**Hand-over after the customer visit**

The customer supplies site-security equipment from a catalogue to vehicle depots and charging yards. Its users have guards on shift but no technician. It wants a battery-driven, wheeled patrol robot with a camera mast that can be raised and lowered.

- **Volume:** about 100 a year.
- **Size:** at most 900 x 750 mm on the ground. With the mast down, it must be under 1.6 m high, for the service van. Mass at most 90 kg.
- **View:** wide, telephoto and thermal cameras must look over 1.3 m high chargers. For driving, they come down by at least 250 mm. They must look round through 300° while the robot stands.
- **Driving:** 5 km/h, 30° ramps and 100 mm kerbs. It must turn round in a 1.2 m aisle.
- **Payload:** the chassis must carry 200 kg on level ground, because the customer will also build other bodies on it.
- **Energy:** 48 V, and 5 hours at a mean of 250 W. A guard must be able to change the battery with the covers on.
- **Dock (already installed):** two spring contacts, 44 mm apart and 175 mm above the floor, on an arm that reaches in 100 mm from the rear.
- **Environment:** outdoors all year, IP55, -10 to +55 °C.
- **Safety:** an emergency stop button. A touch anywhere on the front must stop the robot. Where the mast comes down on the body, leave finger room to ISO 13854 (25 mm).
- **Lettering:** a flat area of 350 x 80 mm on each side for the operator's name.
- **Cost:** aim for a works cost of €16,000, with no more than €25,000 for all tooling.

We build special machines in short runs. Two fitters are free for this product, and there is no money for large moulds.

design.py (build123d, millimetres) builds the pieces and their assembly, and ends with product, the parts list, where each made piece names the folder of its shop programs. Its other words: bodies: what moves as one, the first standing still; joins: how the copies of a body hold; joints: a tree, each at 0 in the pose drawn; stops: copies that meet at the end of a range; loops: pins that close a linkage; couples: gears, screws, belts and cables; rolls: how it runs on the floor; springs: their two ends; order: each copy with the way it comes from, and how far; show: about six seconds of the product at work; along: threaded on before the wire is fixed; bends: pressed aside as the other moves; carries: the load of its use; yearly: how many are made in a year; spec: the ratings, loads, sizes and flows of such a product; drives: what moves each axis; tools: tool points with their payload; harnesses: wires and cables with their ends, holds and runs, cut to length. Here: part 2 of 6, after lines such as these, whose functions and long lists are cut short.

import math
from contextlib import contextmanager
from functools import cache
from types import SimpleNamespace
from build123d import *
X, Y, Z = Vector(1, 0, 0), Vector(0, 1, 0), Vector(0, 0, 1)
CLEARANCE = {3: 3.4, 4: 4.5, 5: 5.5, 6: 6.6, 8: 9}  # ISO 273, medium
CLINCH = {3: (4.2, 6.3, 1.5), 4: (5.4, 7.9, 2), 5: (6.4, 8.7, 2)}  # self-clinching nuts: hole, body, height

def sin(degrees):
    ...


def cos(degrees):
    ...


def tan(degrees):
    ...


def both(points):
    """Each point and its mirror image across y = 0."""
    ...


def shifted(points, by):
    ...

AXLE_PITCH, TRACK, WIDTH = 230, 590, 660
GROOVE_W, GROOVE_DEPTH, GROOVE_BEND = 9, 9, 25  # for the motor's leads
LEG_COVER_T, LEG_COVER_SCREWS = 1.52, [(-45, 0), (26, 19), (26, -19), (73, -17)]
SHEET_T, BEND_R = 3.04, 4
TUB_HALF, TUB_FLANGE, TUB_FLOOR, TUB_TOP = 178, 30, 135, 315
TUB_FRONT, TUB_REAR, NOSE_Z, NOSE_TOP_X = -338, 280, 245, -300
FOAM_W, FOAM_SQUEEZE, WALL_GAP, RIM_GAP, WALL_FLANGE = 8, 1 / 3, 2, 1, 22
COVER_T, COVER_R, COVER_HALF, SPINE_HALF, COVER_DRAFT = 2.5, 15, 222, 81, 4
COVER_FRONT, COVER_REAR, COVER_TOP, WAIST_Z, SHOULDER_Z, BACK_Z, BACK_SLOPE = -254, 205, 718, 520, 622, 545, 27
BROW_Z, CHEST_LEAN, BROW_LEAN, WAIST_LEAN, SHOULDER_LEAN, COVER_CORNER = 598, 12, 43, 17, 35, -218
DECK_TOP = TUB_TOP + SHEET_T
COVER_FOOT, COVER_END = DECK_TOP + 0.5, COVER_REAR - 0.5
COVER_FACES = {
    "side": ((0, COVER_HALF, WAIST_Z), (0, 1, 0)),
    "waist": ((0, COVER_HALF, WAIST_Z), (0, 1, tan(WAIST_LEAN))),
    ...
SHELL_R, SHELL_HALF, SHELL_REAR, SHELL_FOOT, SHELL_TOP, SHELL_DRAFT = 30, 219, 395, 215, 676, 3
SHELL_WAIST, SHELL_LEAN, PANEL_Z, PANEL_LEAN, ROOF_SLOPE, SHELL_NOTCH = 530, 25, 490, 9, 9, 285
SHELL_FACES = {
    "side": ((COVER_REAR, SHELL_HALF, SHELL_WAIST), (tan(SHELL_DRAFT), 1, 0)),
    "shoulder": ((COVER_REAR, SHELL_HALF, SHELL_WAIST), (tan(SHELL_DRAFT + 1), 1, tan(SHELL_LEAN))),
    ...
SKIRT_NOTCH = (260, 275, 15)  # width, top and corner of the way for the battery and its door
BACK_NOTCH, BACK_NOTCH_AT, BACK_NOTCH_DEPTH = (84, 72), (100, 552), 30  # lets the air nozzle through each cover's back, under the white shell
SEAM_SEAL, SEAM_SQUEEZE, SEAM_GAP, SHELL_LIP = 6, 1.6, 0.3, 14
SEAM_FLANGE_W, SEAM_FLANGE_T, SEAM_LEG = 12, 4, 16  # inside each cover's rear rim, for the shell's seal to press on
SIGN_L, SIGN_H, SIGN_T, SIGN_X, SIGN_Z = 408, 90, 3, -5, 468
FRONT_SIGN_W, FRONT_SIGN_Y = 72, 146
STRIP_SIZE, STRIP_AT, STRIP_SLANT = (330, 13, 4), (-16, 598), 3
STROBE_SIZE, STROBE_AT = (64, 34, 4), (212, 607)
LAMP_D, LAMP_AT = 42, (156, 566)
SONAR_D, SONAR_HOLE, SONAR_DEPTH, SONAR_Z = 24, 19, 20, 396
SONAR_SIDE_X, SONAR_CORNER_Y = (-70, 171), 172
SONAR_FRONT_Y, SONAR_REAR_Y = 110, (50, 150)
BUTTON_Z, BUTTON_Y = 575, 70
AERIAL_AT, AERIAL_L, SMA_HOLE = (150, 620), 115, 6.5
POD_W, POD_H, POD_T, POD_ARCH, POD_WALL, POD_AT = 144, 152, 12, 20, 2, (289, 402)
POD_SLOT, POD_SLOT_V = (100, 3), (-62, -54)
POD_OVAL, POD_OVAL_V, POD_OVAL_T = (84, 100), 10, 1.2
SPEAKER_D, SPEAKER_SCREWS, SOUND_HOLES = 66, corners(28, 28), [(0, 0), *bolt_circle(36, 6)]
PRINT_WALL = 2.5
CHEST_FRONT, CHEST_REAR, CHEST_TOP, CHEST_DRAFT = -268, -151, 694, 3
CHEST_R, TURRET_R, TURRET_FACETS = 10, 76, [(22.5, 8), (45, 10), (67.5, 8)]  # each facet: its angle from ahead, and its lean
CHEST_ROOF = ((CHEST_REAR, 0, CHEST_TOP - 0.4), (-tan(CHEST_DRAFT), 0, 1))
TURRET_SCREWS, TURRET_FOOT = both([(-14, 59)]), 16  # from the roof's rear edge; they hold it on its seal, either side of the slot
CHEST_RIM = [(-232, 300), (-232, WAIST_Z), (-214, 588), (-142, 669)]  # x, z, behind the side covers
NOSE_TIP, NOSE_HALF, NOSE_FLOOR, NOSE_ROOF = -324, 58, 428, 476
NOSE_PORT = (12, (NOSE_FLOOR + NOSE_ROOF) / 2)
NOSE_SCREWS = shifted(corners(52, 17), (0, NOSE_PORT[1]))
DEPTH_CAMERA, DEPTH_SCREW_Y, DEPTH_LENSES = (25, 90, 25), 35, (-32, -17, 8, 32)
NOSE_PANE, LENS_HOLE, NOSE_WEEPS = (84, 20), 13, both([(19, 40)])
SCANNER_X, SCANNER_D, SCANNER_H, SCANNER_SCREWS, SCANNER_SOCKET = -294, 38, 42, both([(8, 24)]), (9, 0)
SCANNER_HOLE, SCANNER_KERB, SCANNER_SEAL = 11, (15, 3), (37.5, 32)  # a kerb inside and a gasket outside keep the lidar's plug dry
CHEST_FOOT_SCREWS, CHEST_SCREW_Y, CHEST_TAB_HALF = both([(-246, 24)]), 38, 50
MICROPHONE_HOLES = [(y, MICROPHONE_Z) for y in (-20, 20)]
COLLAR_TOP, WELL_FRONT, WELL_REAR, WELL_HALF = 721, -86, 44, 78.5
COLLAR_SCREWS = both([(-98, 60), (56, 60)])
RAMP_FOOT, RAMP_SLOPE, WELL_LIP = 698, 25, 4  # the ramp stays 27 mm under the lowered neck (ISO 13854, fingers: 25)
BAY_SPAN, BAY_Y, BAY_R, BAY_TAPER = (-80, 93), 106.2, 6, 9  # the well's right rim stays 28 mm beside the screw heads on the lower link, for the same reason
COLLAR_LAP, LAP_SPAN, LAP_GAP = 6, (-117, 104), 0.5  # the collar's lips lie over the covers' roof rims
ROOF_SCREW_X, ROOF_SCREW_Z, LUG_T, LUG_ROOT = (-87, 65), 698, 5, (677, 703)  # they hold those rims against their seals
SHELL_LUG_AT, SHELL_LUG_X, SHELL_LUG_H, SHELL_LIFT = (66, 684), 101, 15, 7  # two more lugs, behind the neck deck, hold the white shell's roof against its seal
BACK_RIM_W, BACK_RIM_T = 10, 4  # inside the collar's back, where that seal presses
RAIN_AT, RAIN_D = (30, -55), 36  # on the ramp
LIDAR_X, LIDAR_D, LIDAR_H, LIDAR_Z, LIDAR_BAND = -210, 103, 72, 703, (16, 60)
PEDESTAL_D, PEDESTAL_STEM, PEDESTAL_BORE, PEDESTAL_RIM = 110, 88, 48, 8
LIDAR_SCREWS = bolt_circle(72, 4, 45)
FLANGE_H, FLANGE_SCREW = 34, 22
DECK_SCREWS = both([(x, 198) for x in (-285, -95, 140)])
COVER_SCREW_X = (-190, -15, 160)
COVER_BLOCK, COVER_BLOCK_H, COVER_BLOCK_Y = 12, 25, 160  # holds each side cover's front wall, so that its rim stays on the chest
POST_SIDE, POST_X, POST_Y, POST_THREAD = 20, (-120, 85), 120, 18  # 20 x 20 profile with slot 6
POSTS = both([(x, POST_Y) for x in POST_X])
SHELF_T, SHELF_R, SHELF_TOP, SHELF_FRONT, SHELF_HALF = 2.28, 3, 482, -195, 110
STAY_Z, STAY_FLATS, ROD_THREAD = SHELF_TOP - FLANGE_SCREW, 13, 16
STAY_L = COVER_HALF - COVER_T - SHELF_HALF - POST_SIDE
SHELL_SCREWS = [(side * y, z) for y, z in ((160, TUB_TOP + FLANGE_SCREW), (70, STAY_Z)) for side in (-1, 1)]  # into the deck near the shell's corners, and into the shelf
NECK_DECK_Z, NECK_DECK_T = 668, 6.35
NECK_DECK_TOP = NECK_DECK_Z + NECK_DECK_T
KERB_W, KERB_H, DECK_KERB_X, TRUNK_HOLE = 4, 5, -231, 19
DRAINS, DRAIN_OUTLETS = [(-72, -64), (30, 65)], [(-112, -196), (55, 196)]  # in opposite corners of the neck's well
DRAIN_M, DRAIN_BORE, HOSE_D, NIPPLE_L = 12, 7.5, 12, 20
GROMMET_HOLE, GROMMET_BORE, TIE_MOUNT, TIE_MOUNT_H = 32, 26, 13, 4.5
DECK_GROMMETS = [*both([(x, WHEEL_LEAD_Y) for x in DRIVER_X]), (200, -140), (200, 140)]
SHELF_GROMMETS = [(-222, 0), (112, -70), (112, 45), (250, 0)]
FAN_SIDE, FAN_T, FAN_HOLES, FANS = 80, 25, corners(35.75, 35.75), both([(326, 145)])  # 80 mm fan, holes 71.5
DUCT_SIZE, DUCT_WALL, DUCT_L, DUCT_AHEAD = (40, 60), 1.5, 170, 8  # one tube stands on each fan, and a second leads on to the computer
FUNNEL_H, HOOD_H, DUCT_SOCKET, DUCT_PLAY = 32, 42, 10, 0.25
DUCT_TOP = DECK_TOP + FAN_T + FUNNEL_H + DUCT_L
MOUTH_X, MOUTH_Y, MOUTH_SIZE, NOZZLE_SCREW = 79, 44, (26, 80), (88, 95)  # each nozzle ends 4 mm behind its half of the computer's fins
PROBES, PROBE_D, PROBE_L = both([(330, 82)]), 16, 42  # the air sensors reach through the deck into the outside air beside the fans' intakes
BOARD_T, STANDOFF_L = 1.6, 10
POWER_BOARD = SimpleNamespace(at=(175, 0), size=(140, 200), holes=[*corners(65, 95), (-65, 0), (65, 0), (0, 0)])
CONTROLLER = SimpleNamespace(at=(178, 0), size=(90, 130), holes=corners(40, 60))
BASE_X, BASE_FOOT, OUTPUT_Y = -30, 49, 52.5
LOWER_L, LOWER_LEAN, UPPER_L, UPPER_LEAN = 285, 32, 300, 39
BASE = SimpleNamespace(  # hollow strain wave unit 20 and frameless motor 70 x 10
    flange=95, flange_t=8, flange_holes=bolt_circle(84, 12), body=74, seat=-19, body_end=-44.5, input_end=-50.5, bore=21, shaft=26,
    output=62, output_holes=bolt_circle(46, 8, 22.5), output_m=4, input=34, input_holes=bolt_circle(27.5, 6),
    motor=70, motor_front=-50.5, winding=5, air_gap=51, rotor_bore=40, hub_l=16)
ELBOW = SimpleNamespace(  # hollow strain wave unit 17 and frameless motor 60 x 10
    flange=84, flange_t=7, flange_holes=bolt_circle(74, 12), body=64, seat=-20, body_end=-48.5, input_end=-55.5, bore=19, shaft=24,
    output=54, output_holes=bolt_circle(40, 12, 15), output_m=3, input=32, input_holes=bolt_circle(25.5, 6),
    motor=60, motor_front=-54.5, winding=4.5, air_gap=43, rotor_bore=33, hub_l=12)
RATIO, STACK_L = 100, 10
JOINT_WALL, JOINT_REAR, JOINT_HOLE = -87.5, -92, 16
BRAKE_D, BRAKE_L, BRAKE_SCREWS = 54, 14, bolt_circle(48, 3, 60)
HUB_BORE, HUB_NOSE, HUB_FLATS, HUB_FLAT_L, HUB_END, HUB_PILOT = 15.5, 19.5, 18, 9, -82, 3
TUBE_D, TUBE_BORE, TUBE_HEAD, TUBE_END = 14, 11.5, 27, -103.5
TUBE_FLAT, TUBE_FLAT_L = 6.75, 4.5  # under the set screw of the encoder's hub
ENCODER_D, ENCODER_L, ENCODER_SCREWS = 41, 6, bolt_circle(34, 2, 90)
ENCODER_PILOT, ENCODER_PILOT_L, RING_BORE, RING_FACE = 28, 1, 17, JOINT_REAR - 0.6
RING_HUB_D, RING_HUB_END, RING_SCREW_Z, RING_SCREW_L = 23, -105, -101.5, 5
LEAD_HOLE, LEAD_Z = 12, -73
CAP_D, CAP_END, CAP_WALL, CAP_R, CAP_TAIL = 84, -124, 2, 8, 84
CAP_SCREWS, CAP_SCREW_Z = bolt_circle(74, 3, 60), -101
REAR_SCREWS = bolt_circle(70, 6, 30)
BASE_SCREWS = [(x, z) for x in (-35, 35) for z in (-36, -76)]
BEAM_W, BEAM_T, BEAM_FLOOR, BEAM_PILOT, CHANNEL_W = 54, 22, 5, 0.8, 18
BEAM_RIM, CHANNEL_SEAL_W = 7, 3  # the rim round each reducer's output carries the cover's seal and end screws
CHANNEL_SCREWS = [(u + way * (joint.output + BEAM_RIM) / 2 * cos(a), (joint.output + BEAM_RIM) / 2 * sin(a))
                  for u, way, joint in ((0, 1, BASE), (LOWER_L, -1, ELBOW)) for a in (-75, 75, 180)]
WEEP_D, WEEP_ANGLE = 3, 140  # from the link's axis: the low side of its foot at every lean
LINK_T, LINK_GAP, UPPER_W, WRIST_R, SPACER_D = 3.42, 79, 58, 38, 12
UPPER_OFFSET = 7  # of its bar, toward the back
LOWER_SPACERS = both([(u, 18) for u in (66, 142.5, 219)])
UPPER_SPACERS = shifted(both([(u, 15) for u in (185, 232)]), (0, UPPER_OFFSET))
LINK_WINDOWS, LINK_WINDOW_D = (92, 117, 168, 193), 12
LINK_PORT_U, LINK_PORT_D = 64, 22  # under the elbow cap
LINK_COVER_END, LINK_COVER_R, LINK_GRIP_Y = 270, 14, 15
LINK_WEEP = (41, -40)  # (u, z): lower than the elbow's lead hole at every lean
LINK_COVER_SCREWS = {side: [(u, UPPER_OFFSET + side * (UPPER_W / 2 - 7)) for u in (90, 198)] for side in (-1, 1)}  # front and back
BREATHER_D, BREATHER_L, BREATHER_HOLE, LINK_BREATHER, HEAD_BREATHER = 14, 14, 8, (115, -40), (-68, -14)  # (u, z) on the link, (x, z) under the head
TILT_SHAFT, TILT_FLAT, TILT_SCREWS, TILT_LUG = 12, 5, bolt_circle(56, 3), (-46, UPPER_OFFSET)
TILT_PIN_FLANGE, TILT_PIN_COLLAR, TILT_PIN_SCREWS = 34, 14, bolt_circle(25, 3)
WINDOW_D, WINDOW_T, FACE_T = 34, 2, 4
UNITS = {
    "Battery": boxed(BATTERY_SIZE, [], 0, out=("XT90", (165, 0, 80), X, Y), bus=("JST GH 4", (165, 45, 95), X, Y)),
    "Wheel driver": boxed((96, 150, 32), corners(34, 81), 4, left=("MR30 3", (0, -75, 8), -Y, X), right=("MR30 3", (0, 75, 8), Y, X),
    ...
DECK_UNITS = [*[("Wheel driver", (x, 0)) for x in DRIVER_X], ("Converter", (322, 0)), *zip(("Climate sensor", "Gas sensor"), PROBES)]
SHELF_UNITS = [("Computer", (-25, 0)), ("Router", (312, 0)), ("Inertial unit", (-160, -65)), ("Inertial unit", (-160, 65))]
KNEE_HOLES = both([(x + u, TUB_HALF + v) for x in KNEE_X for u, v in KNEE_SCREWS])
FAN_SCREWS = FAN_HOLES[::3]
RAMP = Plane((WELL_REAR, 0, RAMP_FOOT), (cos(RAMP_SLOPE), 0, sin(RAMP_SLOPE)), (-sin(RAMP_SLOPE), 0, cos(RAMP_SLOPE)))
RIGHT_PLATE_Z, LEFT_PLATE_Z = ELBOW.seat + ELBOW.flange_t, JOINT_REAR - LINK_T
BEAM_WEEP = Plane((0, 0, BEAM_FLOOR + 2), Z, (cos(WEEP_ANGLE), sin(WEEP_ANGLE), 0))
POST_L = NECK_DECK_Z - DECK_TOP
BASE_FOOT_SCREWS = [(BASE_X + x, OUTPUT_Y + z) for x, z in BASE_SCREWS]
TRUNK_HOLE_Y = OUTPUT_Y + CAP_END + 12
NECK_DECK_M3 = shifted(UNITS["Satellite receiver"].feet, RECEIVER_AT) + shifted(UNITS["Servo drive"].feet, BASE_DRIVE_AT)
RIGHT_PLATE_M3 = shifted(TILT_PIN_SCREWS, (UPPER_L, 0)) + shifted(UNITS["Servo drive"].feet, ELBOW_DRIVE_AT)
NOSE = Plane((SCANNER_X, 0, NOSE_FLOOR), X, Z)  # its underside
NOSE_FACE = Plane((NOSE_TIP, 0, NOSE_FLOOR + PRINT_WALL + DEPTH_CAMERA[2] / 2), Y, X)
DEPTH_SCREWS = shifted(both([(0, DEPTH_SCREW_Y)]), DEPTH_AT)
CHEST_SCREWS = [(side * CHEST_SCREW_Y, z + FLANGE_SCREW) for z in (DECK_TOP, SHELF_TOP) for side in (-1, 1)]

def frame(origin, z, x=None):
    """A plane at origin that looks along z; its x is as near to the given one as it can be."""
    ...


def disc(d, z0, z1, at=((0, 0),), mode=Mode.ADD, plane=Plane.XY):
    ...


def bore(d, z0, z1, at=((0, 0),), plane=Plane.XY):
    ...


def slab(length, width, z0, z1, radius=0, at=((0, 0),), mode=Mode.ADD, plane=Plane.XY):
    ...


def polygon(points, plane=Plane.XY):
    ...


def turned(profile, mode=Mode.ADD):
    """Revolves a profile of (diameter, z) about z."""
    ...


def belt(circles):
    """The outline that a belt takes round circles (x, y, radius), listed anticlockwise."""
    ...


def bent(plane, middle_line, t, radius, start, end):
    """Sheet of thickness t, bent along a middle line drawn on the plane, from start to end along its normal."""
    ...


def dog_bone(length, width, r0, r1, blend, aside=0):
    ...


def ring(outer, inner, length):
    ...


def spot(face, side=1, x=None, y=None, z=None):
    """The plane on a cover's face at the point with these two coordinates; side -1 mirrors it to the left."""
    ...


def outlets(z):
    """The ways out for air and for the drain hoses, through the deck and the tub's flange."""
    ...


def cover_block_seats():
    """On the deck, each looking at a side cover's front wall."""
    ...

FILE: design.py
def make_deck():
    side, rear = COVER_HALF - COVER_T - SHEET_T / 2, SHELL_REAR - COVER_T - SHEET_T / 2
    inset, middle, top = BEND_R + SHEET_T / 2 + 1.5, TUB_TOP + SHEET_T / 2, TUB_TOP + FLANGE_H
    half, taper = side - inset, (SHELL_REAR - COVER_REAR) * tan(SHELL_DRAFT) - 4
    with BuildPart() as deck:
        with BuildSketch(Plane.XY.offset(TUB_TOP)) as outline:
            Polygon((NOSE_TOP_X, -half), (COVER_REAR, -half), (rear - inset, taper - half), (rear - inset, half - taper), (COVER_REAR, half), (NOSE_TOP_X, half), align=None)
            fillet(outline.vertices().group_by(Axis.X)[-1], 22)
            fillet(outline.vertices().group_by(Axis.X)[0], 6)
        extrude(amount=SHEET_T)
        bent(Plane.YZ, [(-side, top), (-side, middle), (side, middle), (side, top)], SHEET_T, BEND_R, COVER_CORNER + 10, COVER_REAR - 5)
        bent(Plane.XZ, [(rear - 30, middle), (rear, middle), (rear, top)], SHEET_T, BEND_R, -170, 170)
        bore(CLINCH[4][0], -COVER_HALF, COVER_HALF, [(x, TUB_TOP + FLANGE_SCREW) for x in COVER_SCREW_X], Plane.XZ)
        bore(CLINCH[4][0], rear - SHEET_T, SHELL_REAR, SHELL_SCREWS[:2], Plane.YZ)
        bore(6.5, TUB_TOP, DECK_TOP, DECK_SCREWS)
        bore(CLEARANCE[6], TUB_TOP, DECK_TOP, POSTS)
        bore(5, TUB_TOP, DECK_TOP, KNEE_HOLES)
        bore(GROMMET_HOLE, TUB_TOP, DECK_TOP, DECK_GROMMETS)
        bore(PROBE_D + 1, TUB_TOP, DECK_TOP, PROBES)
        for seat in cover_block_seats():
            bore(5, -SHEET_T, 0, plane=seat)
        outlets(TUB_TOP)
        bore(CLINCH[3][0], TUB_TOP, DECK_TOP, shifted(POWER_BOARD.holes, POWER_BOARD.at))
        bore(CLINCH[4][0], TUB_TOP, DECK_TOP, CHEST_FOOT_SCREWS + [p for fan in FANS for p in shifted(FAN_SCREWS, fan)])
        for name, at in DECK_UNITS:
            bore(CLINCH[UNITS[name].m][0], TUB_TOP, DECK_TOP, shifted(UNITS[name].feet, at))
        slab(62, 6.5, TUB_TOP, DECK_TOP, 2.5, [(x, y + 9.5 * k) for x, y in FANS for k in range(-3, 4)], Mode.SUBTRACT)  # finger guards
    return deck.part


def post_section():
    with BuildSketch() as section:
        RectangleRounded(POST_SIDE, POST_SIDE, 1.5)
        with PolarLocations(0, 4):
            Polygon((4.5, -2.6), (7, -5.5), (8.2, -5.5), (8.2, -3.1), (10, -3.1), (10, 3.1), (8.2, 3.1), (8.2, 5.5), (7, 5.5), (4.5, 2.6), align=None, mode=Mode.SUBTRACT)
        Circle(2.5, mode=Mode.SUBTRACT)
    return section.sketch


def make_post():
    with BuildPart() as post:
        extrude(post_section(), POST_L)
        bore(6, 0, POST_THREAD)
        bore(6, POST_L - POST_THREAD, POST_L)
        bore(CLEARANCE[5], -POST_SIDE, POST_SIDE, [(0, STAY_Z - DECK_TOP)], Plane.XZ)
    return post.part


def make_shelf():
    side, rear = SHELF_HALF - SHELF_T / 2, SHELL_REAR - COVER_T - SHELF_T / 2
    middle, low, under = SHELF_TOP - SHELF_T / 2, SHELF_TOP - FLANGE_H, SHELF_TOP - SHELF_T
    front = CHEST_FRONT + COVER_T + SHELF_T / 2
    with BuildPart() as shelf:
        bent(Plane.XZ, [(front, SHELF_TOP + FLANGE_H), (front, middle), (SHELF_FRONT + 10, middle)], SHELF_T, SHELF_R, -CHEST_TAB_HALF, CHEST_TAB_HALF)
        bore(CLINCH[4][0], CHEST_FRONT, front + SHELF_T, CHEST_SCREWS[2:], Plane.YZ)
        bent(Plane.YZ, [(-side, low), (-side, middle), (side, middle), (side, low)], SHELF_T, SHELF_R, SHELF_FRONT, rear - 20)
        bent(Plane.XZ, [(rear - 40, middle), (rear, middle), (rear, low)], SHELF_T, SHELF_R, -90, 90)
        slab(6, 25, -SHELF_HALF, SHELF_HALF, 2.5, [(x, STAY_Z - 10) for x in POST_X], Mode.SUBTRACT, Plane.XZ)  # it drops onto the stays' screws
        bore(CLINCH[4][0], rear - SHELF_T, SHELL_REAR, SHELL_SCREWS[2:], Plane.YZ)
        bore(GROMMET_HOLE, under, SHELF_TOP, SHELF_GROMMETS)
        bore(CLINCH[4][0], under, SHELF_TOP, both([NOZZLE_SCREW]))
        bore(CLINCH[3][0], under, SHELF_TOP, shifted(CONTROLLER.holes, CONTROLLER.at))
        for name, at in SHELF_UNITS:
            bore(CLINCH[UNITS[name].m][0], under, SHELF_TOP, shifted(UNITS[name].feet, at))
    return shelf.part


def tapped_rod(d, length, m):
    with BuildPart() as rod:
        disc(d, 0, length)
        chamfer(rod.edges().filter_by(GeomType.CIRCLE), 0.5)
        bore(m, 0, ROD_THREAD)
        bore(m, length - ROD_THREAD, length)
    return rod.part


def make_cover_stay():
    with BuildPart() as stay:
        hexagon(STAY_FLATS, 0, STAY_L)
        bore(5, 0, ROD_THREAD)
        bore(5, STAY_L - ROD_THREAD, STAY_L)
    return stay.part


def duct_section(out):
    return [side + 2 * out for side in DUCT_SIZE]


def make_air_duct():
    with BuildPart() as duct:
        slab(*DUCT_SIZE, 0, DUCT_L)
        slab(*duct_section(-DUCT_WALL), 0, DUCT_L, mode=Mode.SUBTRACT)
    return duct.part


def make_fan_funnel():
    at = (-DUCT_AHEAD, 0)
    with BuildPart() as funnel:
        slab(FAN_SIDE, FAN_SIDE, 0, CAP_WALL, 4)
        bore(FAN_SIDE - 6, 0, CAP_WALL)
        bore(CLEARANCE[4], 0, CAP_WALL, FAN_SCREWS)
        for across, out, mode in ((FAN_SIDE - 1, CAP_WALL, Mode.ADD), (FAN_SIDE - 5, -DUCT_WALL, Mode.SUBTRACT)):
            with BuildSketch(Plane.XY.offset(CAP_WALL)):
                RectangleRounded(across, across, across / 2 - 3)
            with BuildSketch(Plane.XY.offset(FUNNEL_H)):
                with Locations(at):
                    RectangleRounded(*duct_section(out), CAP_WALL)
            loft(ruled=True, mode=mode)
        slab(*duct_section(CAP_WALL), FUNNEL_H, FUNNEL_H + DUCT_SOCKET, CAP_WALL, [at])
        slab(*duct_section(DUCT_PLAY), FUNNEL_H, FUNNEL_H + DUCT_SOCKET, 0, [at], Mode.SUBTRACT)
    return funnel.part


def air_way(side):
    """The hood's outlet, the two ends of the level duct and the nozzle's mouth; each looks toward the duct's middle."""
    outlet = Vector(FANS[1][0] - DUCT_AHEAD - DUCT_SIZE[0] / 2 - CAP_WALL, side * FANS[1][1], DUCT_TOP + HOOD_H / 2)
    mouth = Vector(MOUTH_X, side * MOUTH_Y, outlet.Z)
    middle, along = (outlet + mouth) / 2, (mouth - outlet).normalized()
    return frame(outlet, -X, Z), frame(middle - along * DUCT_L / 2, along, Z), frame(middle + along * DUCT_L / 2, -along, Z), frame(mouth, X, Z)


def duct_adapter(opening, size, duct_end):
    """Leads from an opening to a socket on a duct's end."""
    for wall, out, mode in ((0, CAP_WALL, Mode.ADD), (CAP_WALL - DUCT_PLAY, -DUCT_WALL, Mode.SUBTRACT)):
        with BuildSketch(opening) as start:
            Rectangle(*(side - 2 * wall for side in size))
        with BuildSketch(duct_end) as end:
            Rectangle(*duct_section(out))
        loft([start.sketch, end.sketch], ruled=True, mode=mode)
    slab(*duct_section(CAP_WALL), 0, DUCT_SOCKET, plane=duct_end)
    slab(*duct_section(DUCT_PLAY), 0, DUCT_SOCKET, mode=Mode.SUBTRACT, plane=duct_end)


def air_hood(side):
    """Turns the air from the upright duct into the level one."""
    outlet, duct_end, *_ = air_way(side)
    x, y = FANS[1][0] - DUCT_AHEAD, outlet.origin.Y
    top = Plane((x, y, DUCT_TOP))
    with BuildPart() as hood:
        for wall, mode in ((0, Mode.ADD), (CAP_WALL - DUCT_PLAY, Mode.SUBTRACT)):
            length, width = duct_section(CAP_WALL - wall)
            with BuildSketch(Plane.XZ.offset(-y)) as side_view:
                with Locations((x, DUCT_TOP - DUCT_SOCKET)):
                    Rectangle(length, HOOD_H - wall + DUCT_SOCKET, align=(Align.CENTER, Align.MIN))
                fillet(side_view.vertices().group_by(Axis.Y)[-1].sort_by(Axis.X)[-1], 36 - wall)
            extrude(amount=width / 2, both=True, mode=mode)
        slab(HOOD_H - 2 * wall, width, -wall, 0, mode=Mode.SUBTRACT, plane=outlet)
        duct_adapter(outlet, (HOOD_H, width + 2 * wall), duct_end)
        slab(*duct_section(CAP_WALL), 0, wall, plane=top)  # seats on the tube's end
        slab(*duct_section(-DUCT_WALL), 0, wall, mode=Mode.SUBTRACT, plane=top)
    return hood.part


def make_left_air_hood():
    return air_hood(-1)


def make_right_air_hood():
    return air_hood(1)


def air_nozzle(side):
    """Flattens the air onto the computer's fins; its leg stands on the shelf."""
    *_, duct_end, mouth = air_way(side)
    flank, toe, z = MOUTH_Y + MOUTH_SIZE[1] / 2, NOZZLE_SCREW[1] + 8, mouth.origin.Z - MOUTH_SIZE[0] / 2
    leg = [(flank - 6, SHELF_TOP), (toe, SHELF_TOP), (toe, SHELF_TOP + 4), (flank - 1, SHELF_TOP + 4), (flank - 1, z), (flank - 6, z)]
    with BuildPart() as nozzle:
        extrude(polygon([(side * u, v) for u, v in leg], Plane.YZ.offset(NOZZLE_SCREW[0])), 8, both=True)
        duct_adapter(mouth, MOUTH_SIZE, duct_end)
        bore(5, SHELF_TOP, SHELF_TOP + 4, [(NOZZLE_SCREW[0], side * NOZZLE_SCREW[1])])
    return nozzle.part


def make_left_air_nozzle():
    return air_nozzle(-1)


def make_right_air_nozzle():
    return air_nozzle(1)


def make_neck_deck():
    (front, rear), half = POST_X, SHELF_HALF + POST_SIDE + 4
    with BuildPart() as deck:
        slab(rear - front + 28, 2 * half, 0, NECK_DECK_T, 14, [((front + rear) / 2, 0)])
        extrude(belt([(LIDAR_X, 0, PEDESTAL_STEM / 2 + FOAM_W), (front, -72, 10), (front, 72, 10)]), NECK_DECK_T)
        bore(CLEARANCE[6], 0, NECK_DECK_T, POSTS + BASE_FOOT_SCREWS)
        bore(CLEARANCE[5], 0, NECK_DECK_T, shifted(LIDAR_SCREWS, (LIDAR_X, 0)))
        bore(CLEARANCE[4], 0, NECK_DECK_T, COLLAR_SCREWS)
        bore(3, 0, NECK_DECK_T, NECK_DECK_M3)
        bore(20, 0, NECK_DECK_T, [(LIDAR_X, 0), (BASE_X, OUTPUT_Y + LEAD_Z)])
        bore(TRUNK_HOLE, 0, NECK_DECK_T, [(BASE_X, TRUNK_HOLE_Y)])
        bore(DRAIN_M, 0, NECK_DECK_T, DRAINS)
    return deck.part


def make_lidar_pedestal():
    top = LIDAR_Z - NECK_DECK_TOP
    with BuildPart() as pedestal:
        turned([(PEDESTAL_BORE, 0), (PEDESTAL_STEM - 2, 0), (PEDESTAL_STEM, 1), (PEDESTAL_STEM, top - PEDESTAL_RIM), (PEDESTAL_D, top - PEDESTAL_RIM),
                (PEDESTAL_D, top - 2), (PEDESTAL_D - 4, top), (PEDESTAL_BORE, top)])
        bore(CLEARANCE[5], 0, top, LIDAR_SCREWS)
    return pedestal.part


def bare_board(board):
    with BuildPart() as laminate:
        slab(*board.size, 0, BOARD_T, 3)
        bore(3.2, 0, BOARD_T, board.holes)
    return laminate.part


def make_power_board():
    return bare_board(POWER_BOARD)


def make_controller_board():
    return bare_board(CONTROLLER)


# ---- Covers ----

def rounded_body(faces, radius, inset):
    """The solid behind these faces with all edges rounded, less a skin of thickness inset."""
    with BuildPart() as body:
        Box(1600, 1600, 1600)
        for point, normal in faces:
            split(bisect_by=frame(point, normal).offset(-radius), keep=Keep.BOTTOM)
        offset(amount=radius - inset, kind=Kind.ARC)
    return body.part


def mirrored(faces):
    return [((x, -y, z), (i, -j, k)) for (x, y, z), (i, j, k) in faces]


@cache
def cover_body(side, inset):
    faces = list(COVER_FACES.values())
    return rounded_body(faces if side > 0 else mirrored(faces), COVER_R, inset)


@cache
def shell_body(inset):
    return rounded_body([*SHELL_FACES.values(), *mirrored([SHELL_FACES["side"], SHELL_FACES["shoulder"]])], SHELL_R, inset)


def cover_spots(side):
    """Where the fittings sit on a side cover."""
    face = COVER_FACES
    strip = spot(face["waist"], side, x=STRIP_AT[0], z=STRIP_AT[1])
    return SimpleNamespace(
        sonars=[*[spot(face["front"], side, y=y, z=SONAR_Z) for y in (SONAR_FRONT_Y, SONAR_CORNER_Y)],
                *[spot(face["side"], side, x=x, z=SONAR_Z) for x in SONAR_SIDE_X]],
        screws=[spot(face["side"], side, x=x, z=TUB_TOP + FLANGE_SCREW) for x in COVER_SCREW_X],
        foot=spot(face["front"], side, y=COVER_BLOCK_Y, z=TUB_TOP + FLANGE_SCREW),
        roof=[spot(face["shoulder"], side, x=x, z=ROOF_SCREW_Z) for x in ROOF_SCREW_X],
        stays=[spot(face["side"], side, x=x, z=STAY_Z) for x in POST_X],
        lamp=spot(face["chest"], side, y=LAMP_AT[0], z=LAMP_AT[1]),
        strip=frame(strip.origin, strip.z_dir, (1, 0, tan(STRIP_SLANT))),
        sign=spot(face["front"], side, y=FRONT_SIGN_Y, z=SIGN_Z),
        aerial=[spot(face["brow"], side, y=AERIAL_AT[0], z=AERIAL_AT[1])] if side > 0 else [])


def cover_holes(side):
    at = cover_spots(side)
    return [(plane, d) for planes, d in ((at.sonars, SONAR_HOLE), ([at.foot, *at.screws, *at.roof], 5.5), (at.stays, 6.5), ([at.lamp], 22.5), ([at.strip], 10), (at.aerial, SMA_HOLE)) for plane in planes]


def bay_plan(out):
    """The bay of the neck's well, larger by this much all round. Its ends taper, so that the cover's seal slides on."""
    (front, rear), r = BAY_SPAN, BAY_R
    centres = [(front + r, WELL_HALF - r), (rear - r, WELL_HALF - r), (rear - r - BAY_TAPER, BAY_Y - r), (front + r + BAY_TAPER, BAY_Y - r)]
    return belt([(x, y, r + out) for x, y in centres])


def bay(out, z0, z1, mode=Mode.ADD):
    extrude(Pos(Z=z0) * bay_plan(out), z1 - z0, dir=Z, mode=mode)


def spine(out, mode=Mode.ADD):
    """The room between the side covers' rims, larger by this much."""
    slab(WIDTH, 2 * (SPINE_HALF + out), DECK_TOP, COLLAR_TOP, mode=mode)
    bay(SPINE_HALF - WELL_HALF + out, NECK_DECK_TOP, COLLAR_TOP, mode)


def back_notch(side):
    with BuildSketch(Plane.YZ.offset(COVER_REAR)) as notch:
        with Locations((side * BACK_NOTCH_AT[0], BACK_NOTCH_AT[1])):
            RectangleRounded(*BACK_NOTCH, 10)
    return notch.sketch


def side_cover(side):
    with BuildPart() as cover:
        add(cover_body(side, 0))
        add(cover_body(side, COVER_T), mode=Mode.SUBTRACT)
        split(bisect_by=frame((0, side * SPINE_HALF, 0), side * Y))
        split(bisect_by=Plane.XY.offset(COVER_FOOT))
        split(bisect_by=Plane.YZ.offset(COVER_END), keep=Keep.BOTTOM)
        extrude(back_notch(side), BACK_NOTCH_DEPTH, dir=-X, mode=Mode.SUBTRACT)
        if side > 0:
            bay(SPINE_HALF - WELL_HALF, NECK_DECK_TOP, COLLAR_TOP, Mode.SUBTRACT)
        for plane, d in cover_holes(side):
            bore(d, -COVER_T - 1, 1, plane=plane)
    return cover.part


def make_left_cover():
    return side_cover(-1)


def make_right_cover():
    return side_cover(1)


def seam_flange(side):
    """An angle that is glued inside a cover's rear rim; its leg ends above the deck's flange."""
    inside = COVER_HALF - COVER_T
    with BuildPart() as flange:
        slab(SEAM_FLANGE_T, 2 * SEAM_FLANGE_W, COVER_FOOT, BACK_Z, 0, [(COVER_END - SEAM_FLANGE_T / 2, side * inside)])
        slab(SEAM_LEG, 2 * PRINT_WALL, TUB_TOP + FLANGE_H + 3, WAIST_Z - 15, 0, [(COVER_END - SEAM_LEG / 2, side * inside)])
        add(cover_body(side, COVER_T), mode=Mode.INTERSECT)
    return flange.part


def make_left_seam_flange():
    return seam_flange(-1)


def make_right_seam_flange():
    return seam_flange(1)


def shell_spots():
    """Where the fittings sit on the white shell."""
    face = SHELL_FACES
    return SimpleNamespace(
        sonars=[spot(face["rear"], y=y, z=SONAR_Z) for y in sorted(side * y for y in SONAR_REAR_Y for side in (-1, 1))],
        screws=[spot(face["rear"], y=y, z=z) for y, z in SHELL_SCREWS],
        roof=[spot(face["roof"], side, y=SHELL_LUG_AT[0], z=SHELL_LUG_AT[1]) for side in (-1, 1)],
        buttons=[spot(face["panel"], y=y, z=BUTTON_Z) for y in (-BUTTON_Y, 0, BUTTON_Y)],
        pods=[spot(face["side"], side, x=POD_AT[0], z=POD_AT[1]) for side in (-1, 1)],
        strobes=[spot(face["shoulder"], side, x=STROBE_AT[0], z=STROBE_AT[1]) for side in (-1, 1)])


def shell_holes():
    at = shell_spots()
    holes = [(plane, d) for planes, d in ((at.sonars, SONAR_HOLE), (at.screws + at.roof, 5.5), (at.buttons, 22.5), (at.strobes, 10)) for plane in planes]
    return holes + [(frame(pod.from_local_coords(p), pod.z_dir), d) for pod in at.pods for points, d in ((SOUND_HOLES, 12), (SPEAKER_SCREWS, 4)) for p in points]


def skirt_notch():
    width, top, corner = SKIRT_NOTCH
    with BuildSketch(Plane.YZ.offset(SHELL_REAR)) as notch:
        with Locations((0, top)):
            RectangleRounded(width, top - SHELL_FOOT + corner + 1, corner, align=(Align.CENTER, Align.MAX))
    return notch.sketch


def make_rear_shell():
    high = COVER_TOP - BACK_Z
    trim = [(0, 0), (SHELL_NOTCH, 0), (SHELL_NOTCH, COVER_FOOT), (COVER_REAR, COVER_FOOT), (COVER_REAR, BACK_Z), (COVER_REAR - high * tan(BACK_SLOPE), COVER_TOP), (0, COVER_TOP)]
    with BuildPart() as shell:
        add(shell_body(0))
        add(shell_body(COVER_T), mode=Mode.SUBTRACT)
        split(bisect_by=Plane.YZ.offset(COVER_REAR / 2))
        split(bisect_by=Plane.XY.offset(SHELL_FOOT))
        extrude(polygon(trim, Plane.XZ), WIDTH, both=True, mode=Mode.SUBTRACT)
        extrude(skirt_notch(), 2 * COVER_T, both=True, mode=Mode.SUBTRACT)
        for plane, d in shell_holes():
            bore(d, -COVER_T - 1, 1, plane=plane)
    return shell.part


@cache
def pod_body(inset):
    with BuildPart() as body:
        for z in (0, POD_T - inset):
            less = inset + 0.4 * z
            half, low, high = POD_W / 2 - less, less - POD_H / 2, POD_H / 2 - less
            with BuildSketch(Plane.XY.offset(z)) as outline:
                with BuildLine():
                    Polyline((-half, high - POD_ARCH), (-half, low), (half, low), (half, high - POD_ARCH))
                    ThreePointArc((half, high - POD_ARCH), (0, high), (-half, high - POD_ARCH))
                make_face()
                fillet(outline.vertices(), 14 - less)
        loft(ruled=True)
        fillet(body.faces().sort_by(Axis.Z)[-1].edges(), 4 - inset)
    return body.part


def make_speaker_pod():
    with BuildPart() as pod:
        add(pod_body(0))
        add(pod_body(POD_WALL), mode=Mode.SUBTRACT)
        disc(7, 0, POD_T - 1, SPEAKER_SCREWS)
        bore(2.3, 0, POD_T - POD_WALL, SPEAKER_SCREWS)
        slab(*POD_SLOT, POD_T - POD_WALL, POD_T, 1.4, [(0, v) for v in POD_SLOT_V], Mode.SUBTRACT)
        slab(*POD_OVAL, POD_T, POD_T + POD_OVAL_T, POD_OVAL[0] / 2 - 4, [(0, POD_OVAL_V)])
        fillet(pod.faces().sort_by(Axis.Z)[-1].edges(), 1)
    return pod.part


def make_side_sign():
    with BuildPart() as sign:
        slab(SIGN_L, SIGN_H, 0, SIGN_T, 6)
    return sign.part


def make_front_sign():
    with BuildPart() as sign:
        slab(FRONT_SIGN_W, SIGN_H, 0, SIGN_T, 6)
    return sign.part


@cache
def chest_body(inset):
    """The column between the side covers, which rounds into the lidar's turret."""
    draft, brow = tan(CHEST_DRAFT), Vector(COVER_FACES["brow"][0]) - 0.8 * Y
    flanks = [(brow, (-draft, 1, lean * draft)) for lean in (0, tan(BROW_LEAN))]
    turret = [((CHEST_FRONT + TURRET_R * (1 - cos(a)), TURRET_R * sin(a), CHEST_TOP), (-cos(a), sin(a), tan(lean))) for a, lean in TURRET_FACETS]
    return rounded_body([((CHEST_FRONT, 0, 0), -X), CHEST_ROOF, *flanks, *turret, *mirrored(flanks + turret)], CHEST_R, inset)


def turret_seats():
    roof = frame(*CHEST_ROOF)
    return [frame(roof.from_local_coords(p), roof.z_dir) for p in TURRET_SCREWS]


def chest_holes():
    holes = [(frame((CHEST_FRONT, *p), -X), d) for points, d in ((CHEST_SCREWS, 5.5), (MICROPHONE_HOLES, 3), (NOSE_SCREWS, 4), ([NOSE_PORT], 25)) for p in points]
    return holes + [(seat, 5.5) for seat in turret_seats()]


def chest_slot():
    with BuildSketch(Plane.XY.offset(CHEST_TOP)) as slot:  # slides on round the lidar's pedestal
        SlotCenterPoint((CHEST_REAR - 25, 0), (LIDAR_X, 0), PEDESTAL_STEM + 2)
    return slot.sketch


def make_chest():
    with BuildPart() as chest:
        add(chest_body(0))
        add(chest_body(COVER_T), mode=Mode.SUBTRACT)
        extrude(polygon([*CHEST_RIM, (0, CHEST_RIM[0][1])], Plane.XZ), WIDTH, both=True, mode=Mode.SUBTRACT)
        split(bisect_by=Plane.XY.offset(COVER_FOOT))
        split(bisect_by=Plane.YZ.offset(CHEST_REAR), keep=Keep.BOTTOM)
        extrude(chest_slot(), -10, mode=Mode.SUBTRACT)
        for plane, d in chest_holes():
            bore(d, -COVER_T - 1, 1, plane=plane)
    return chest.part


def nose_section(inset, x0, x1, mode=Mode.ADD):
    slab(2 * (NOSE_HALF - inset), NOSE_ROOF - NOSE_FLOOR - 2 * inset, x0, x1, 8 - inset, [(0, NOSE_PORT[1])], mode, Plane.YZ)


def make_nose():
    length, rim = CHEST_FRONT - NOSE_TIP, CHEST_FRONT - RIM_GAP
    kerb, kerb_top = SCANNER_KERB[0], PRINT_WALL + SCANNER_KERB[1]
    with BuildPart() as nose:
        nose_section(0, NOSE_TIP, rim)
        fillet(nose.faces().sort_by(Axis.X)[0].edges(), 4)
        nose_section(PRINT_WALL, NOSE_TIP + FACE_T, rim, Mode.SUBTRACT)
        disc(9, CHEST_FRONT - length / 4, rim, NOSE_SCREWS, plane=Plane.YZ)
        disc(6.4, rim, CHEST_FRONT, NOSE_SCREWS, plane=Plane.YZ)  # the bosses seat, and the rim squeezes the seal
        bore(4, CHEST_FRONT - 7, CHEST_FRONT, NOSE_SCREWS, Plane.YZ)
        slab(*(side + 0.4 for side in NOSE_PANE), 0, WINDOW_T, 8, mode=Mode.SUBTRACT, plane=NOSE_FACE)
        bore(LENS_HOLE, 0, FACE_T, [(y, 0) for y in DEPTH_LENSES], NOSE_FACE)
        disc(kerb, 0, kerb_top, [SCANNER_SOCKET], plane=NOSE)
        bore(SCANNER_HOLE, 0, kerb_top, [SCANNER_SOCKET], NOSE)
        add(NOSE * ring(*SCANNER_SEAL, RIM_GAP), mode=Mode.SUBTRACT)
        bore(3.6, 0, PRINT_WALL, DEPTH_SCREWS + SCANNER_SCREWS, NOSE)
        bore(WEEP_D, 0, PRINT_WALL, NOSE_WEEPS, NOSE)
    return nose.part

def make_chest_bracket():
    x, z = CHEST_FRONT + COVER_T + SHELF_T / 2, DECK_TOP + SHELF_T / 2
    with BuildPart() as bracket:
        bent(Plane.XZ, [(x, DECK_TOP + FLANGE_H), (x, z), (x + 28, z)], SHELF_T, SHELF_R, -CHEST_TAB_HALF, CHEST_TAB_HALF)
        bore(5, DECK_TOP, DECK_TOP + SHELF_T, CHEST_FOOT_SCREWS)
        bore(CLINCH[4][0], CHEST_FRONT, x + SHELF_T, CHEST_SCREWS[:2], Plane.YZ)
    return bracket.part


@cache
def collar_body(inset):
    brow = spot(COVER_FACES["brow"], y=SPINE_HALF, z=COVER_TOP).origin.X
    back = COVER_REAR - (COLLAR_TOP - BACK_Z) * tan(BACK_SLOPE) - 0.5
    foot = NECK_DECK_TOP - inset
    outline = [(CHEST_REAR + 0.5 + inset, foot), (back + (COLLAR_TOP - foot) * tan(BACK_SLOPE) - 1.2 * inset, foot), (back - 0.6 * inset, COLLAR_TOP - inset),
               (brow + 0.4 * inset, COLLAR_TOP - inset), (CHEST_REAR + 0.5 + inset, CHEST_TOP - 0.4 * inset)]
    with BuildPart() as body:
        extrude(polygon(outline, Plane.XZ), SPINE_HALF - SEAM_GAP - inset, both=True)
        fillet(body.edges().filter_by(Axis.Y).group_by(Axis.Z)[-1], COVER_R - inset)
    return body.part


def collar_back():
    return collar_body(0).bounding_box().max.X


def well(out, z0, z1, mode=Mode.ADD):
    """The neck's well, larger by this much all round."""
    slab(WELL_REAR - WELL_FRONT + 2 * out, 2 * (WELL_HALF + out), z0, z1, 3, [((WELL_FRONT + WELL_REAR) / 2, 0)], mode)


def turret_ledge(inset, play):
    """What lies under the chest's slot and rear edge, up to this depth below the chest's skin."""
    reach = PEDESTAL_STEM / 2 + FOAM_W
    with BuildPart() as ledge:
        with BuildSketch(Plane.XY.offset(NECK_DECK_TOP)):
            with Locations((CHEST_REAR + 0.5, 0)):
                Rectangle(CHEST_REAR + 0.5 - LIDAR_X, 2 * reach, align=(Align.MAX, Align.CENTER))
                Rectangle(FOAM_W, 2 * SPINE_HALF, align=(Align.MAX, Align.CENTER))
            with Locations((LIDAR_X, 0)):
                Circle(reach)
                Circle(PEDESTAL_STEM / 2 + play, mode=Mode.SUBTRACT)
        extrude(amount=CHEST_TOP - NECK_DECK_TOP)
        add(chest_body(inset), mode=Mode.INTERSECT)
    return ledge.part


def make_turret_ledge():
    inset = COVER_T + WALL_GAP
    with BuildPart() as ledge:
        slab(TURRET_FOOT, TURRET_FOOT, NECK_DECK_TOP, CHEST_TOP, 3, [(seat.origin.X, seat.origin.Y) for seat in turret_seats()])
        split(bisect_by=frame(*CHEST_ROOF).offset(-inset), keep=Keep.BOTTOM)
        add(turret_ledge(inset, 0.5))
        for seat in turret_seats():
            lug_boss(seat)
    return ledge.part


def collar_lips():
    wall = SPINE_HALF - SEAM_GAP - WELL_HALF
    (front, rear), low = LAP_SPAN, COVER_TOP + LAP_GAP
    with BuildPart() as lips:
        slab(rear - front, 2 * (WELL_HALF + wall + COLLAR_LAP), low, COLLAR_TOP, COLLAR_LAP - 1, [((front + rear) / 2, 0)])
        bay(wall + COLLAR_LAP, low, COLLAR_TOP)
        fillet(lips.faces().sort_by(Axis.Z)[-1].edges(), 1.5)
    return lips.part


def lug_boss(seat):
    disc(11, -COVER_T - 11, -COVER_T, plane=seat)
    bore(5, -COVER_T - 9, -COVER_T, plane=seat)


def roof_lug(seat):
    """A rib from the collar's flank to a boss under a cover's shoulder."""
    root, ends = math.copysign(WELL_HALF + 1, seat.origin.Y), [seat.from_local_coords((0, v, -6)) for v in (4, -4)]
    extrude(polygon([*((root, z) for z in LUG_ROOT), *((p.Y, p.Z) for p in ends)], Plane.YZ.offset(seat.origin.X)), LUG_T / 2, both=True)
    lug_boss(seat)


def shell_lug(seat):
    """An arm from one of the collar's ribs, under the shell's seal, to a boss under the shell's roof."""
    back = collar_back()
    ends = [seat.from_local_coords((0, v, -COVER_T - depth)) for v, depth in ((-4, 11), (4, 2), (9, 8))]
    arm = [(SHELL_LUG_X, NECK_DECK_TOP), (back, NECK_DECK_TOP - SHELL_LUG_H), *((p.X, p.Z) for p in ends), (back, NECK_DECK_TOP)]
    extrude(polygon(arm, Plane.XZ.offset(-seat.origin.Y)), LUG_T / 2, both=True)
    lug_boss(seat)


def make_collar():
    foot, reach = NECK_DECK_TOP + RIM_GAP, 2 * (COLLAR_TOP - RAMP_FOOT) / sin(RAMP_SLOPE)
    with BuildPart() as collar:
        add(collar_body(0))
        bay(SPINE_HALF - SEAM_GAP - WELL_HALF, NECK_DECK_TOP, COLLAR_TOP)
        add(collar_lips())
        for seat in cover_spots(-1).roof + cover_spots(1).roof:
            roof_lug(seat)
        with BuildPart(mode=Mode.SUBTRACT):
            add(collar_body(CAP_WALL))
            bay(0, NECK_DECK_Z, COLLAR_TOP - CAP_WALL)
            slab(WELL_REAR - WELL_FRONT + 2 * CAP_WALL, WIDTH, NECK_DECK_Z, COLLAR_TOP, 0, [((WELL_FRONT + WELL_REAR) / 2, 0)], Mode.SUBTRACT)
            slab(reach, WIDTH, -CAP_WALL, reach, 0, [(reach / 2, 0)], Mode.SUBTRACT, RAMP)
            slab(reach, LUG_T, NECK_DECK_Z, COLLAR_TOP, 0, both([(WELL_REAR + reach / 2, SHELL_LUG_AT[0])]), Mode.SUBTRACT)  # ribs tie the shell's lugs to the rear screws
            slab(2 * BACK_RIM_W, WIDTH, NECK_DECK_Z, NECK_DECK_TOP + BACK_RIM_T, 0, [(collar_back(), 0)], Mode.SUBTRACT)
        well(0, foot + CAP_WALL, COLLAR_TOP, Mode.SUBTRACT)
        well(-WELL_LIP, NECK_DECK_TOP, COLLAR_TOP, Mode.SUBTRACT)
        slab(WELL_REAR - WELL_FRONT + 3 * CAP_WALL, WIDTH, NECK_DECK_TOP, foot, 0, [((WELL_FRONT + WELL_REAR) / 2, 0)], Mode.SUBTRACT)  # for the well's seal
        disc(10, NECK_DECK_TOP, COLLAR_TOP - 1, COLLAR_SCREWS)
        slab(reach, 2 * WELL_HALF, 0, reach / 4, 0, [(reach / 2 - 5, 0)], Mode.SUBTRACT, RAMP)
        with BuildPart(mode=Mode.SUBTRACT):  # the bay has the well's lip and ramp for its floor
            crest = RAMP.from_local_coords((reach, 0))
            floor = [(WELL_FRONT, foot + CAP_WALL), (WELL_REAR, foot + CAP_WALL), (WELL_REAR, RAMP_FOOT), (crest.X, crest.Z), (WELL_FRONT, crest.Z)]
            extrude(polygon(floor, Plane.XZ), WIDTH, both=True)
            bay(0, NECK_DECK_Z, COLLAR_TOP, Mode.INTERSECT)
        bore(5, NECK_DECK_TOP, NECK_DECK_TOP + 8, COLLAR_SCREWS)
        bore(12, -CAP_WALL, 0, [RAIN_AT], RAMP)
        for seat in shell_spots().roof:
            shell_lug(seat)
    return collar.part


# ---- Neck ----

def joint_bore(joint):
    """The stepped bore for reducer, stator and brake, as (diameter, z) from the mouth."""
    shoulder, seat = joint.motor_front - STACK_L, joint.motor + 0.05
    return [(joint.body + 1, joint.seat), (joint.body, joint.seat - 0.5), (joint.body, joint.body_end - 0.5), (seat + 1, joint.body_end - 0.5), (seat, joint.body_end - 1),
            (seat, shoulder), (joint.motor - 2, shoulder), (joint.motor - 2, JOINT_WALL), (JOINT_HOLE, JOINT_WALL), (JOINT_HOLE, JOINT_REAR)]


def machine_housing(joint):
    """The bore and holes of a joint's housing; its leads leave along x."""
    turned([(0, joint.seat), *joint_bore(joint), (0, JOINT_REAR)], Mode.SUBTRACT)
    bore(3, joint.seat - 12, joint.seat, joint.flange_holes)
    bore(CLEARANCE[3], JOINT_REAR, JOINT_WALL, BRAKE_SCREWS)
    bore(ENCODER_PILOT, JOINT_REAR, JOINT_REAR + ENCODER_PILOT_L)
    bore(3, JOINT_REAR, JOINT_WALL, ENCODER_SCREWS)
    bore(3, JOINT_REAR, JOINT_REAR + 12, CAP_SCREWS)
    bore(LEAD_HOLE, 0, joint.flange, [(0, LEAD_Z)], Plane.YZ)


def make_neck_base():
    with BuildPart() as housing:
        disc(BASE.flange, JOINT_REAR, BASE.seat)
        slab(BASE_FOOT, BASE.flange, JOINT_REAR, BASE.seat, 0, [(BASE_FOOT / 2, 0)])
        machine_housing(BASE)
        bore(6, BASE_FOOT - 18, BASE_FOOT, BASE_SCREWS, Plane.YZ)
    return housing.part


def make_elbow_housing():
    with BuildPart() as housing:
        disc(ELBOW.flange, JOINT_REAR, ELBOW.seat)
        chamfer(housing.edges().filter_by(GeomType.CIRCLE), 0.5)
        machine_housing(ELBOW)
        bore(4, JOINT_REAR, JOINT_REAR + 12, REAR_SCREWS)
    return housing.part


def rotor_hub(joint):
    face, seat, pilot = joint.input_end, joint.rotor_bore - 0.03, joint.bore - 0.03
    collar, back = joint.motor_front - STACK_L - 2, joint.input_end - joint.hub_l
    with BuildPart() as hub:
        turned([(HUB_BORE, face + HUB_PILOT), (pilot - 0.8, face + HUB_PILOT), (pilot, face + HUB_PILOT - 0.4), (pilot, face), (seat - 0.6, face), (seat, face - 0.3), (seat, collar),
                (joint.rotor_bore + 3, collar), (joint.rotor_bore + 3, back), (HUB_NOSE, back), (HUB_NOSE, HUB_END + 0.5), (HUB_NOSE - 1, HUB_END), (HUB_BORE, HUB_END)])
        bore(3.2, back, face, joint.input_holes)
        slab(HUB_NOSE, 4, HUB_END, HUB_END + HUB_FLAT_L, 0, both([(0, HUB_FLATS / 2 + 2)]), Mode.SUBTRACT)  # drive the brake's disc
    return hub.part


def make_base_rotor_hub():
    return rotor_hub(BASE)


def make_elbow_rotor_hub():
    return rotor_hub(ELBOW)


def make_cable_tube():
    d, head, top = TUBE_D - 0.02, TUBE_HEAD + 0.06, BEAM_FLOOR + 1  # the head is pressed into the lower link
    with BuildPart() as tube:
        turned([(TUBE_BORE, TUBE_END), (d - 0.8, TUBE_END), (d, TUBE_END + 0.4), (d, 1.5), (head - 0.8, 1.5), (head, 1.9), (head, BEAM_FLOOR),
                (TUBE_HEAD + 3, BEAM_FLOOR), (TUBE_HEAD + 3, top), (TUBE_BORE + 6, top), (TUBE_BORE, top - 3)])
        slab(2, TUBE_D, TUBE_END, TUBE_END + TUBE_FLAT_L, 0, [(TUBE_FLAT + 1, 0)], Mode.SUBTRACT)
    return tube.part


def make_encoder_hub():
    seat, shoulder = RING_BORE - 0.03, JOINT_REAR - ENCODER_L
    with BuildPart() as hub:  # the ring lies on its shoulder, and its lip on the tube's end
        turned([(TUBE_D, RING_FACE), (seat - 0.6, RING_FACE), (seat, RING_FACE - 0.3), (seat, shoulder), (RING_HUB_D, shoulder), (RING_HUB_D, RING_HUB_END),
                (TUBE_BORE + 1.6, RING_HUB_END), (TUBE_BORE, RING_HUB_END + 0.8), (TUBE_BORE, TUBE_END), (TUBE_D, TUBE_END)])
        bore(3, 0, RING_HUB_D, [(0, RING_SCREW_Z)], Plane.YZ)
    return hub.part


def beam_outline():
    return dog_bone(LOWER_L, BEAM_W, BASE.output / 2 + BEAM_RIM, ELBOW.output / 2 + BEAM_RIM, 40)


def channel_outline(out):
    """The lower link's channel and pockets, larger by this much all round."""
    return dog_bone(LOWER_L, CHANNEL_W + 2 * out, BASE.output / 2 - 3 + out, ELBOW.output / 2 - 3 + out, 8 - out)


def make_lower_link():
    with BuildPart() as beam:
        extrude(beam_outline(), BEAM_T)
        for out, floor in ((0, BEAM_FLOOR), (CHANNEL_SEAL_W, BEAM_T - RIM_GAP)):  # the channel, and the rebate for its seal
            with BuildSketch(Plane.XY.offset(floor)):
                add(channel_outline(out))
            extrude(amount=BEAM_T, mode=Mode.SUBTRACT)
        for u, joint in ((0, BASE), (LOWER_L, ELBOW)):
            disc(joint.shaft + 4.96, -BEAM_PILOT, 0, [(u, 0)])  # pilot in the reducer's output
            bore(TUBE_HEAD, -BEAM_PILOT, BEAM_FLOOR, [(u, 0)])
            bore(CLEARANCE[joint.output_m], 0, BEAM_FLOOR, shifted(joint.output_holes, (u, 0)))
        bore(CLEARANCE[4], 0, BEAM_T, LOWER_SPACERS)
        bore(3, BEAM_T - 10, BEAM_T, CHANNEL_SCREWS)
        bore(WEEP_D, 0, BASE.output, plane=BEAM_WEEP)
    return beam.part


def make_channel_cover():
    with BuildPart() as cover:
        extrude(beam_outline(), LEG_COVER_T)
        bore(CLEARANCE[4], 0, LEG_COVER_T, LOWER_SPACERS)
        bore(CLEARANCE[3], 0, LEG_COVER_T, CHANNEL_SCREWS)
    return cover.part


def make_lower_link_plate():
    with BuildPart() as plate:
        slab(LOWER_L - BASE.flange - 5, BEAM_W, 0, LINK_T, 8, [(LOWER_L / 2, 0)])
        bore(CLEARANCE[4], 0, LINK_T, LOWER_SPACERS)
        bore(LINK_WINDOW_D, 0, LINK_T, [(u, 0) for u in LINK_WINDOWS])
    return plate.part


def make_link_spacer():
    return tapped_rod(SPACER_D, LINK_GAP, 4)


def upper_plate():
    extrude(dog_bone(UPPER_L, UPPER_W, ELBOW.flange / 2, WRIST_R, 70, UPPER_OFFSET), LINK_T)
    bore(CLEARANCE[4], 0, LINK_T, UPPER_SPACERS)
    bore(3.8, 0, LINK_T, LINK_COVER_SCREWS[-1] + LINK_COVER_SCREWS[1])


def make_upper_link_right_plate():
    with BuildPart() as plate:
        upper_plate()
        bore(ELBOW.body + 0.3, 0, LINK_T)
        bore(CLEARANCE[3], 0, LINK_T, ELBOW.flange_holes)
        bore(TILT_PIN_COLLAR + 0.3, 0, LINK_T, [(UPPER_L, 0)])
        bore(3, 0, LINK_T, RIGHT_PLATE_M3)
    return plate.part


def make_upper_link_left_plate():
    with BuildPart() as plate:
        upper_plate()
        extrude(elbow_cap_outline(0), LINK_T)
        bore(58, 0, LINK_T)
        bore(CLEARANCE[4], 0, LINK_T, REAR_SCREWS + shifted(TILT_SCREWS, (UPPER_L, 0)))
        bore(CLEARANCE[3], 0, LINK_T, CAP_SCREWS)
        bore(LINK_PORT_D, 0, LINK_T, [(LINK_PORT_U, 0)])
        bore(TILT_PIN_COLLAR + 2, 0, LINK_T, [(UPPER_L, 0)])
        slab(12, 26, 0, LINK_T, 2, shifted([TILT_LUG], (UPPER_L, 0)), Mode.SUBTRACT)
    return plate.part


def link_wall(side, gap):
    """The front (-1) or back (1) half of the wall round the upper link's room, this far short of plates, elbow and the other half."""
    with BuildPart() as wall:
        for inset, mode in ((0, Mode.ADD), (CAP_WALL, Mode.SUBTRACT)):
            slab(2 * (LINK_COVER_END - inset), UPPER_W - 2 * inset, JOINT_REAR + gap, RIGHT_PLATE_Z - gap, LINK_COVER_R - inset, [(0, UPPER_OFFSET)], mode)
        split(bisect_by=Plane.YZ)
        split(bisect_by=frame((0, UPPER_OFFSET + side * max(gap, 0), 0), side * Y))
        bore(ELBOW.flange + 2 * gap, LEFT_PLATE_Z, 0)
        slab(GROOVE_W, GROOVE_DEPTH, 0, UPPER_L, 0, [(UPPER_OFFSET, y - OUTPUT_Y) for y in (-LINK_GRIP_Y, LINK_GRIP_Y)], Mode.SUBTRACT, Plane.YZ)  # for the cable grips
    return wall.part


def link_cover(side):
    with BuildPart() as cover:
        add(link_wall(side, RIM_GAP))
        disc(9, JOINT_REAR, RIGHT_PLATE_Z, LINK_COVER_SCREWS[side])
        slab(4, 4, JOINT_REAR + RIM_GAP, RIGHT_PLATE_Z - RIM_GAP, 0, shifted(LINK_COVER_SCREWS[side], (0, 4 * side)))
        for z in (JOINT_REAR, RIGHT_PLATE_Z - 7):
            bore(4, z, z + 7, LINK_COVER_SCREWS[side])
        if side < 0:
            bore(BREATHER_HOLE, 0, UPPER_W, [LINK_BREATHER], Plane.XZ)
            bore(WEEP_D, 0, UPPER_W, [LINK_WEEP], Plane.XZ)
    return cover.part


def make_link_front_cover():
    return link_cover(-1)


def make_link_back_cover():
    return link_cover(1)


def base_cap_outline(inset):
    return belt([(0, 0, CAP_D / 2 - inset), (BASE_FOOT + 10, 0, 30 - inset)])


def elbow_cap_outline(inset):
    return belt([(0, 0, CAP_D / 2 - inset), (LINK_PORT_U, 0, CAP_TAIL - LINK_PORT_U - inset)])


def cap_body(foot, outline, inset):
    with BuildPart() as body:
        with BuildSketch(Plane.XY.offset(CAP_END + inset)):
            add(outline(inset))
        extrude(amount=foot - CAP_END - inset)
        fillet(body.faces().sort_by(Axis.Z)[0].edges(), CAP_R - inset)
    return body.part


def joint_cap(foot, outline):
    """A cap over a joint's encoder and cable bend; outline gives its plan, less an inset."""
    with BuildPart() as cap:  # the bosses seat, and the rim squeezes the seal
        add(cap_body(foot - RIM_GAP, outline, 0))
        add(cap_body(foot, outline, CAP_WALL))
        with BuildPart(mode=Mode.SUBTRACT):
            add(cap_body(foot, outline, CAP_WALL))
            bore(10.4, CAP_END, 0, CAP_SCREWS)
        bore(6.4, CAP_END, CAP_SCREW_Z, CAP_SCREWS)
        bore(3.6, CAP_END, foot, CAP_SCREWS)
    return cap.part


def make_base_cap():
    with BuildPart() as cap:
        add(joint_cap(JOINT_REAR, base_cap_outline))
        split(bisect_by=Plane.YZ.offset(BASE_FOOT - RIM_GAP), keep=Keep.BOTTOM)
    return cap.part


def make_elbow_cap():
    return joint_cap(LEFT_PLATE_Z, elbow_cap_outline)
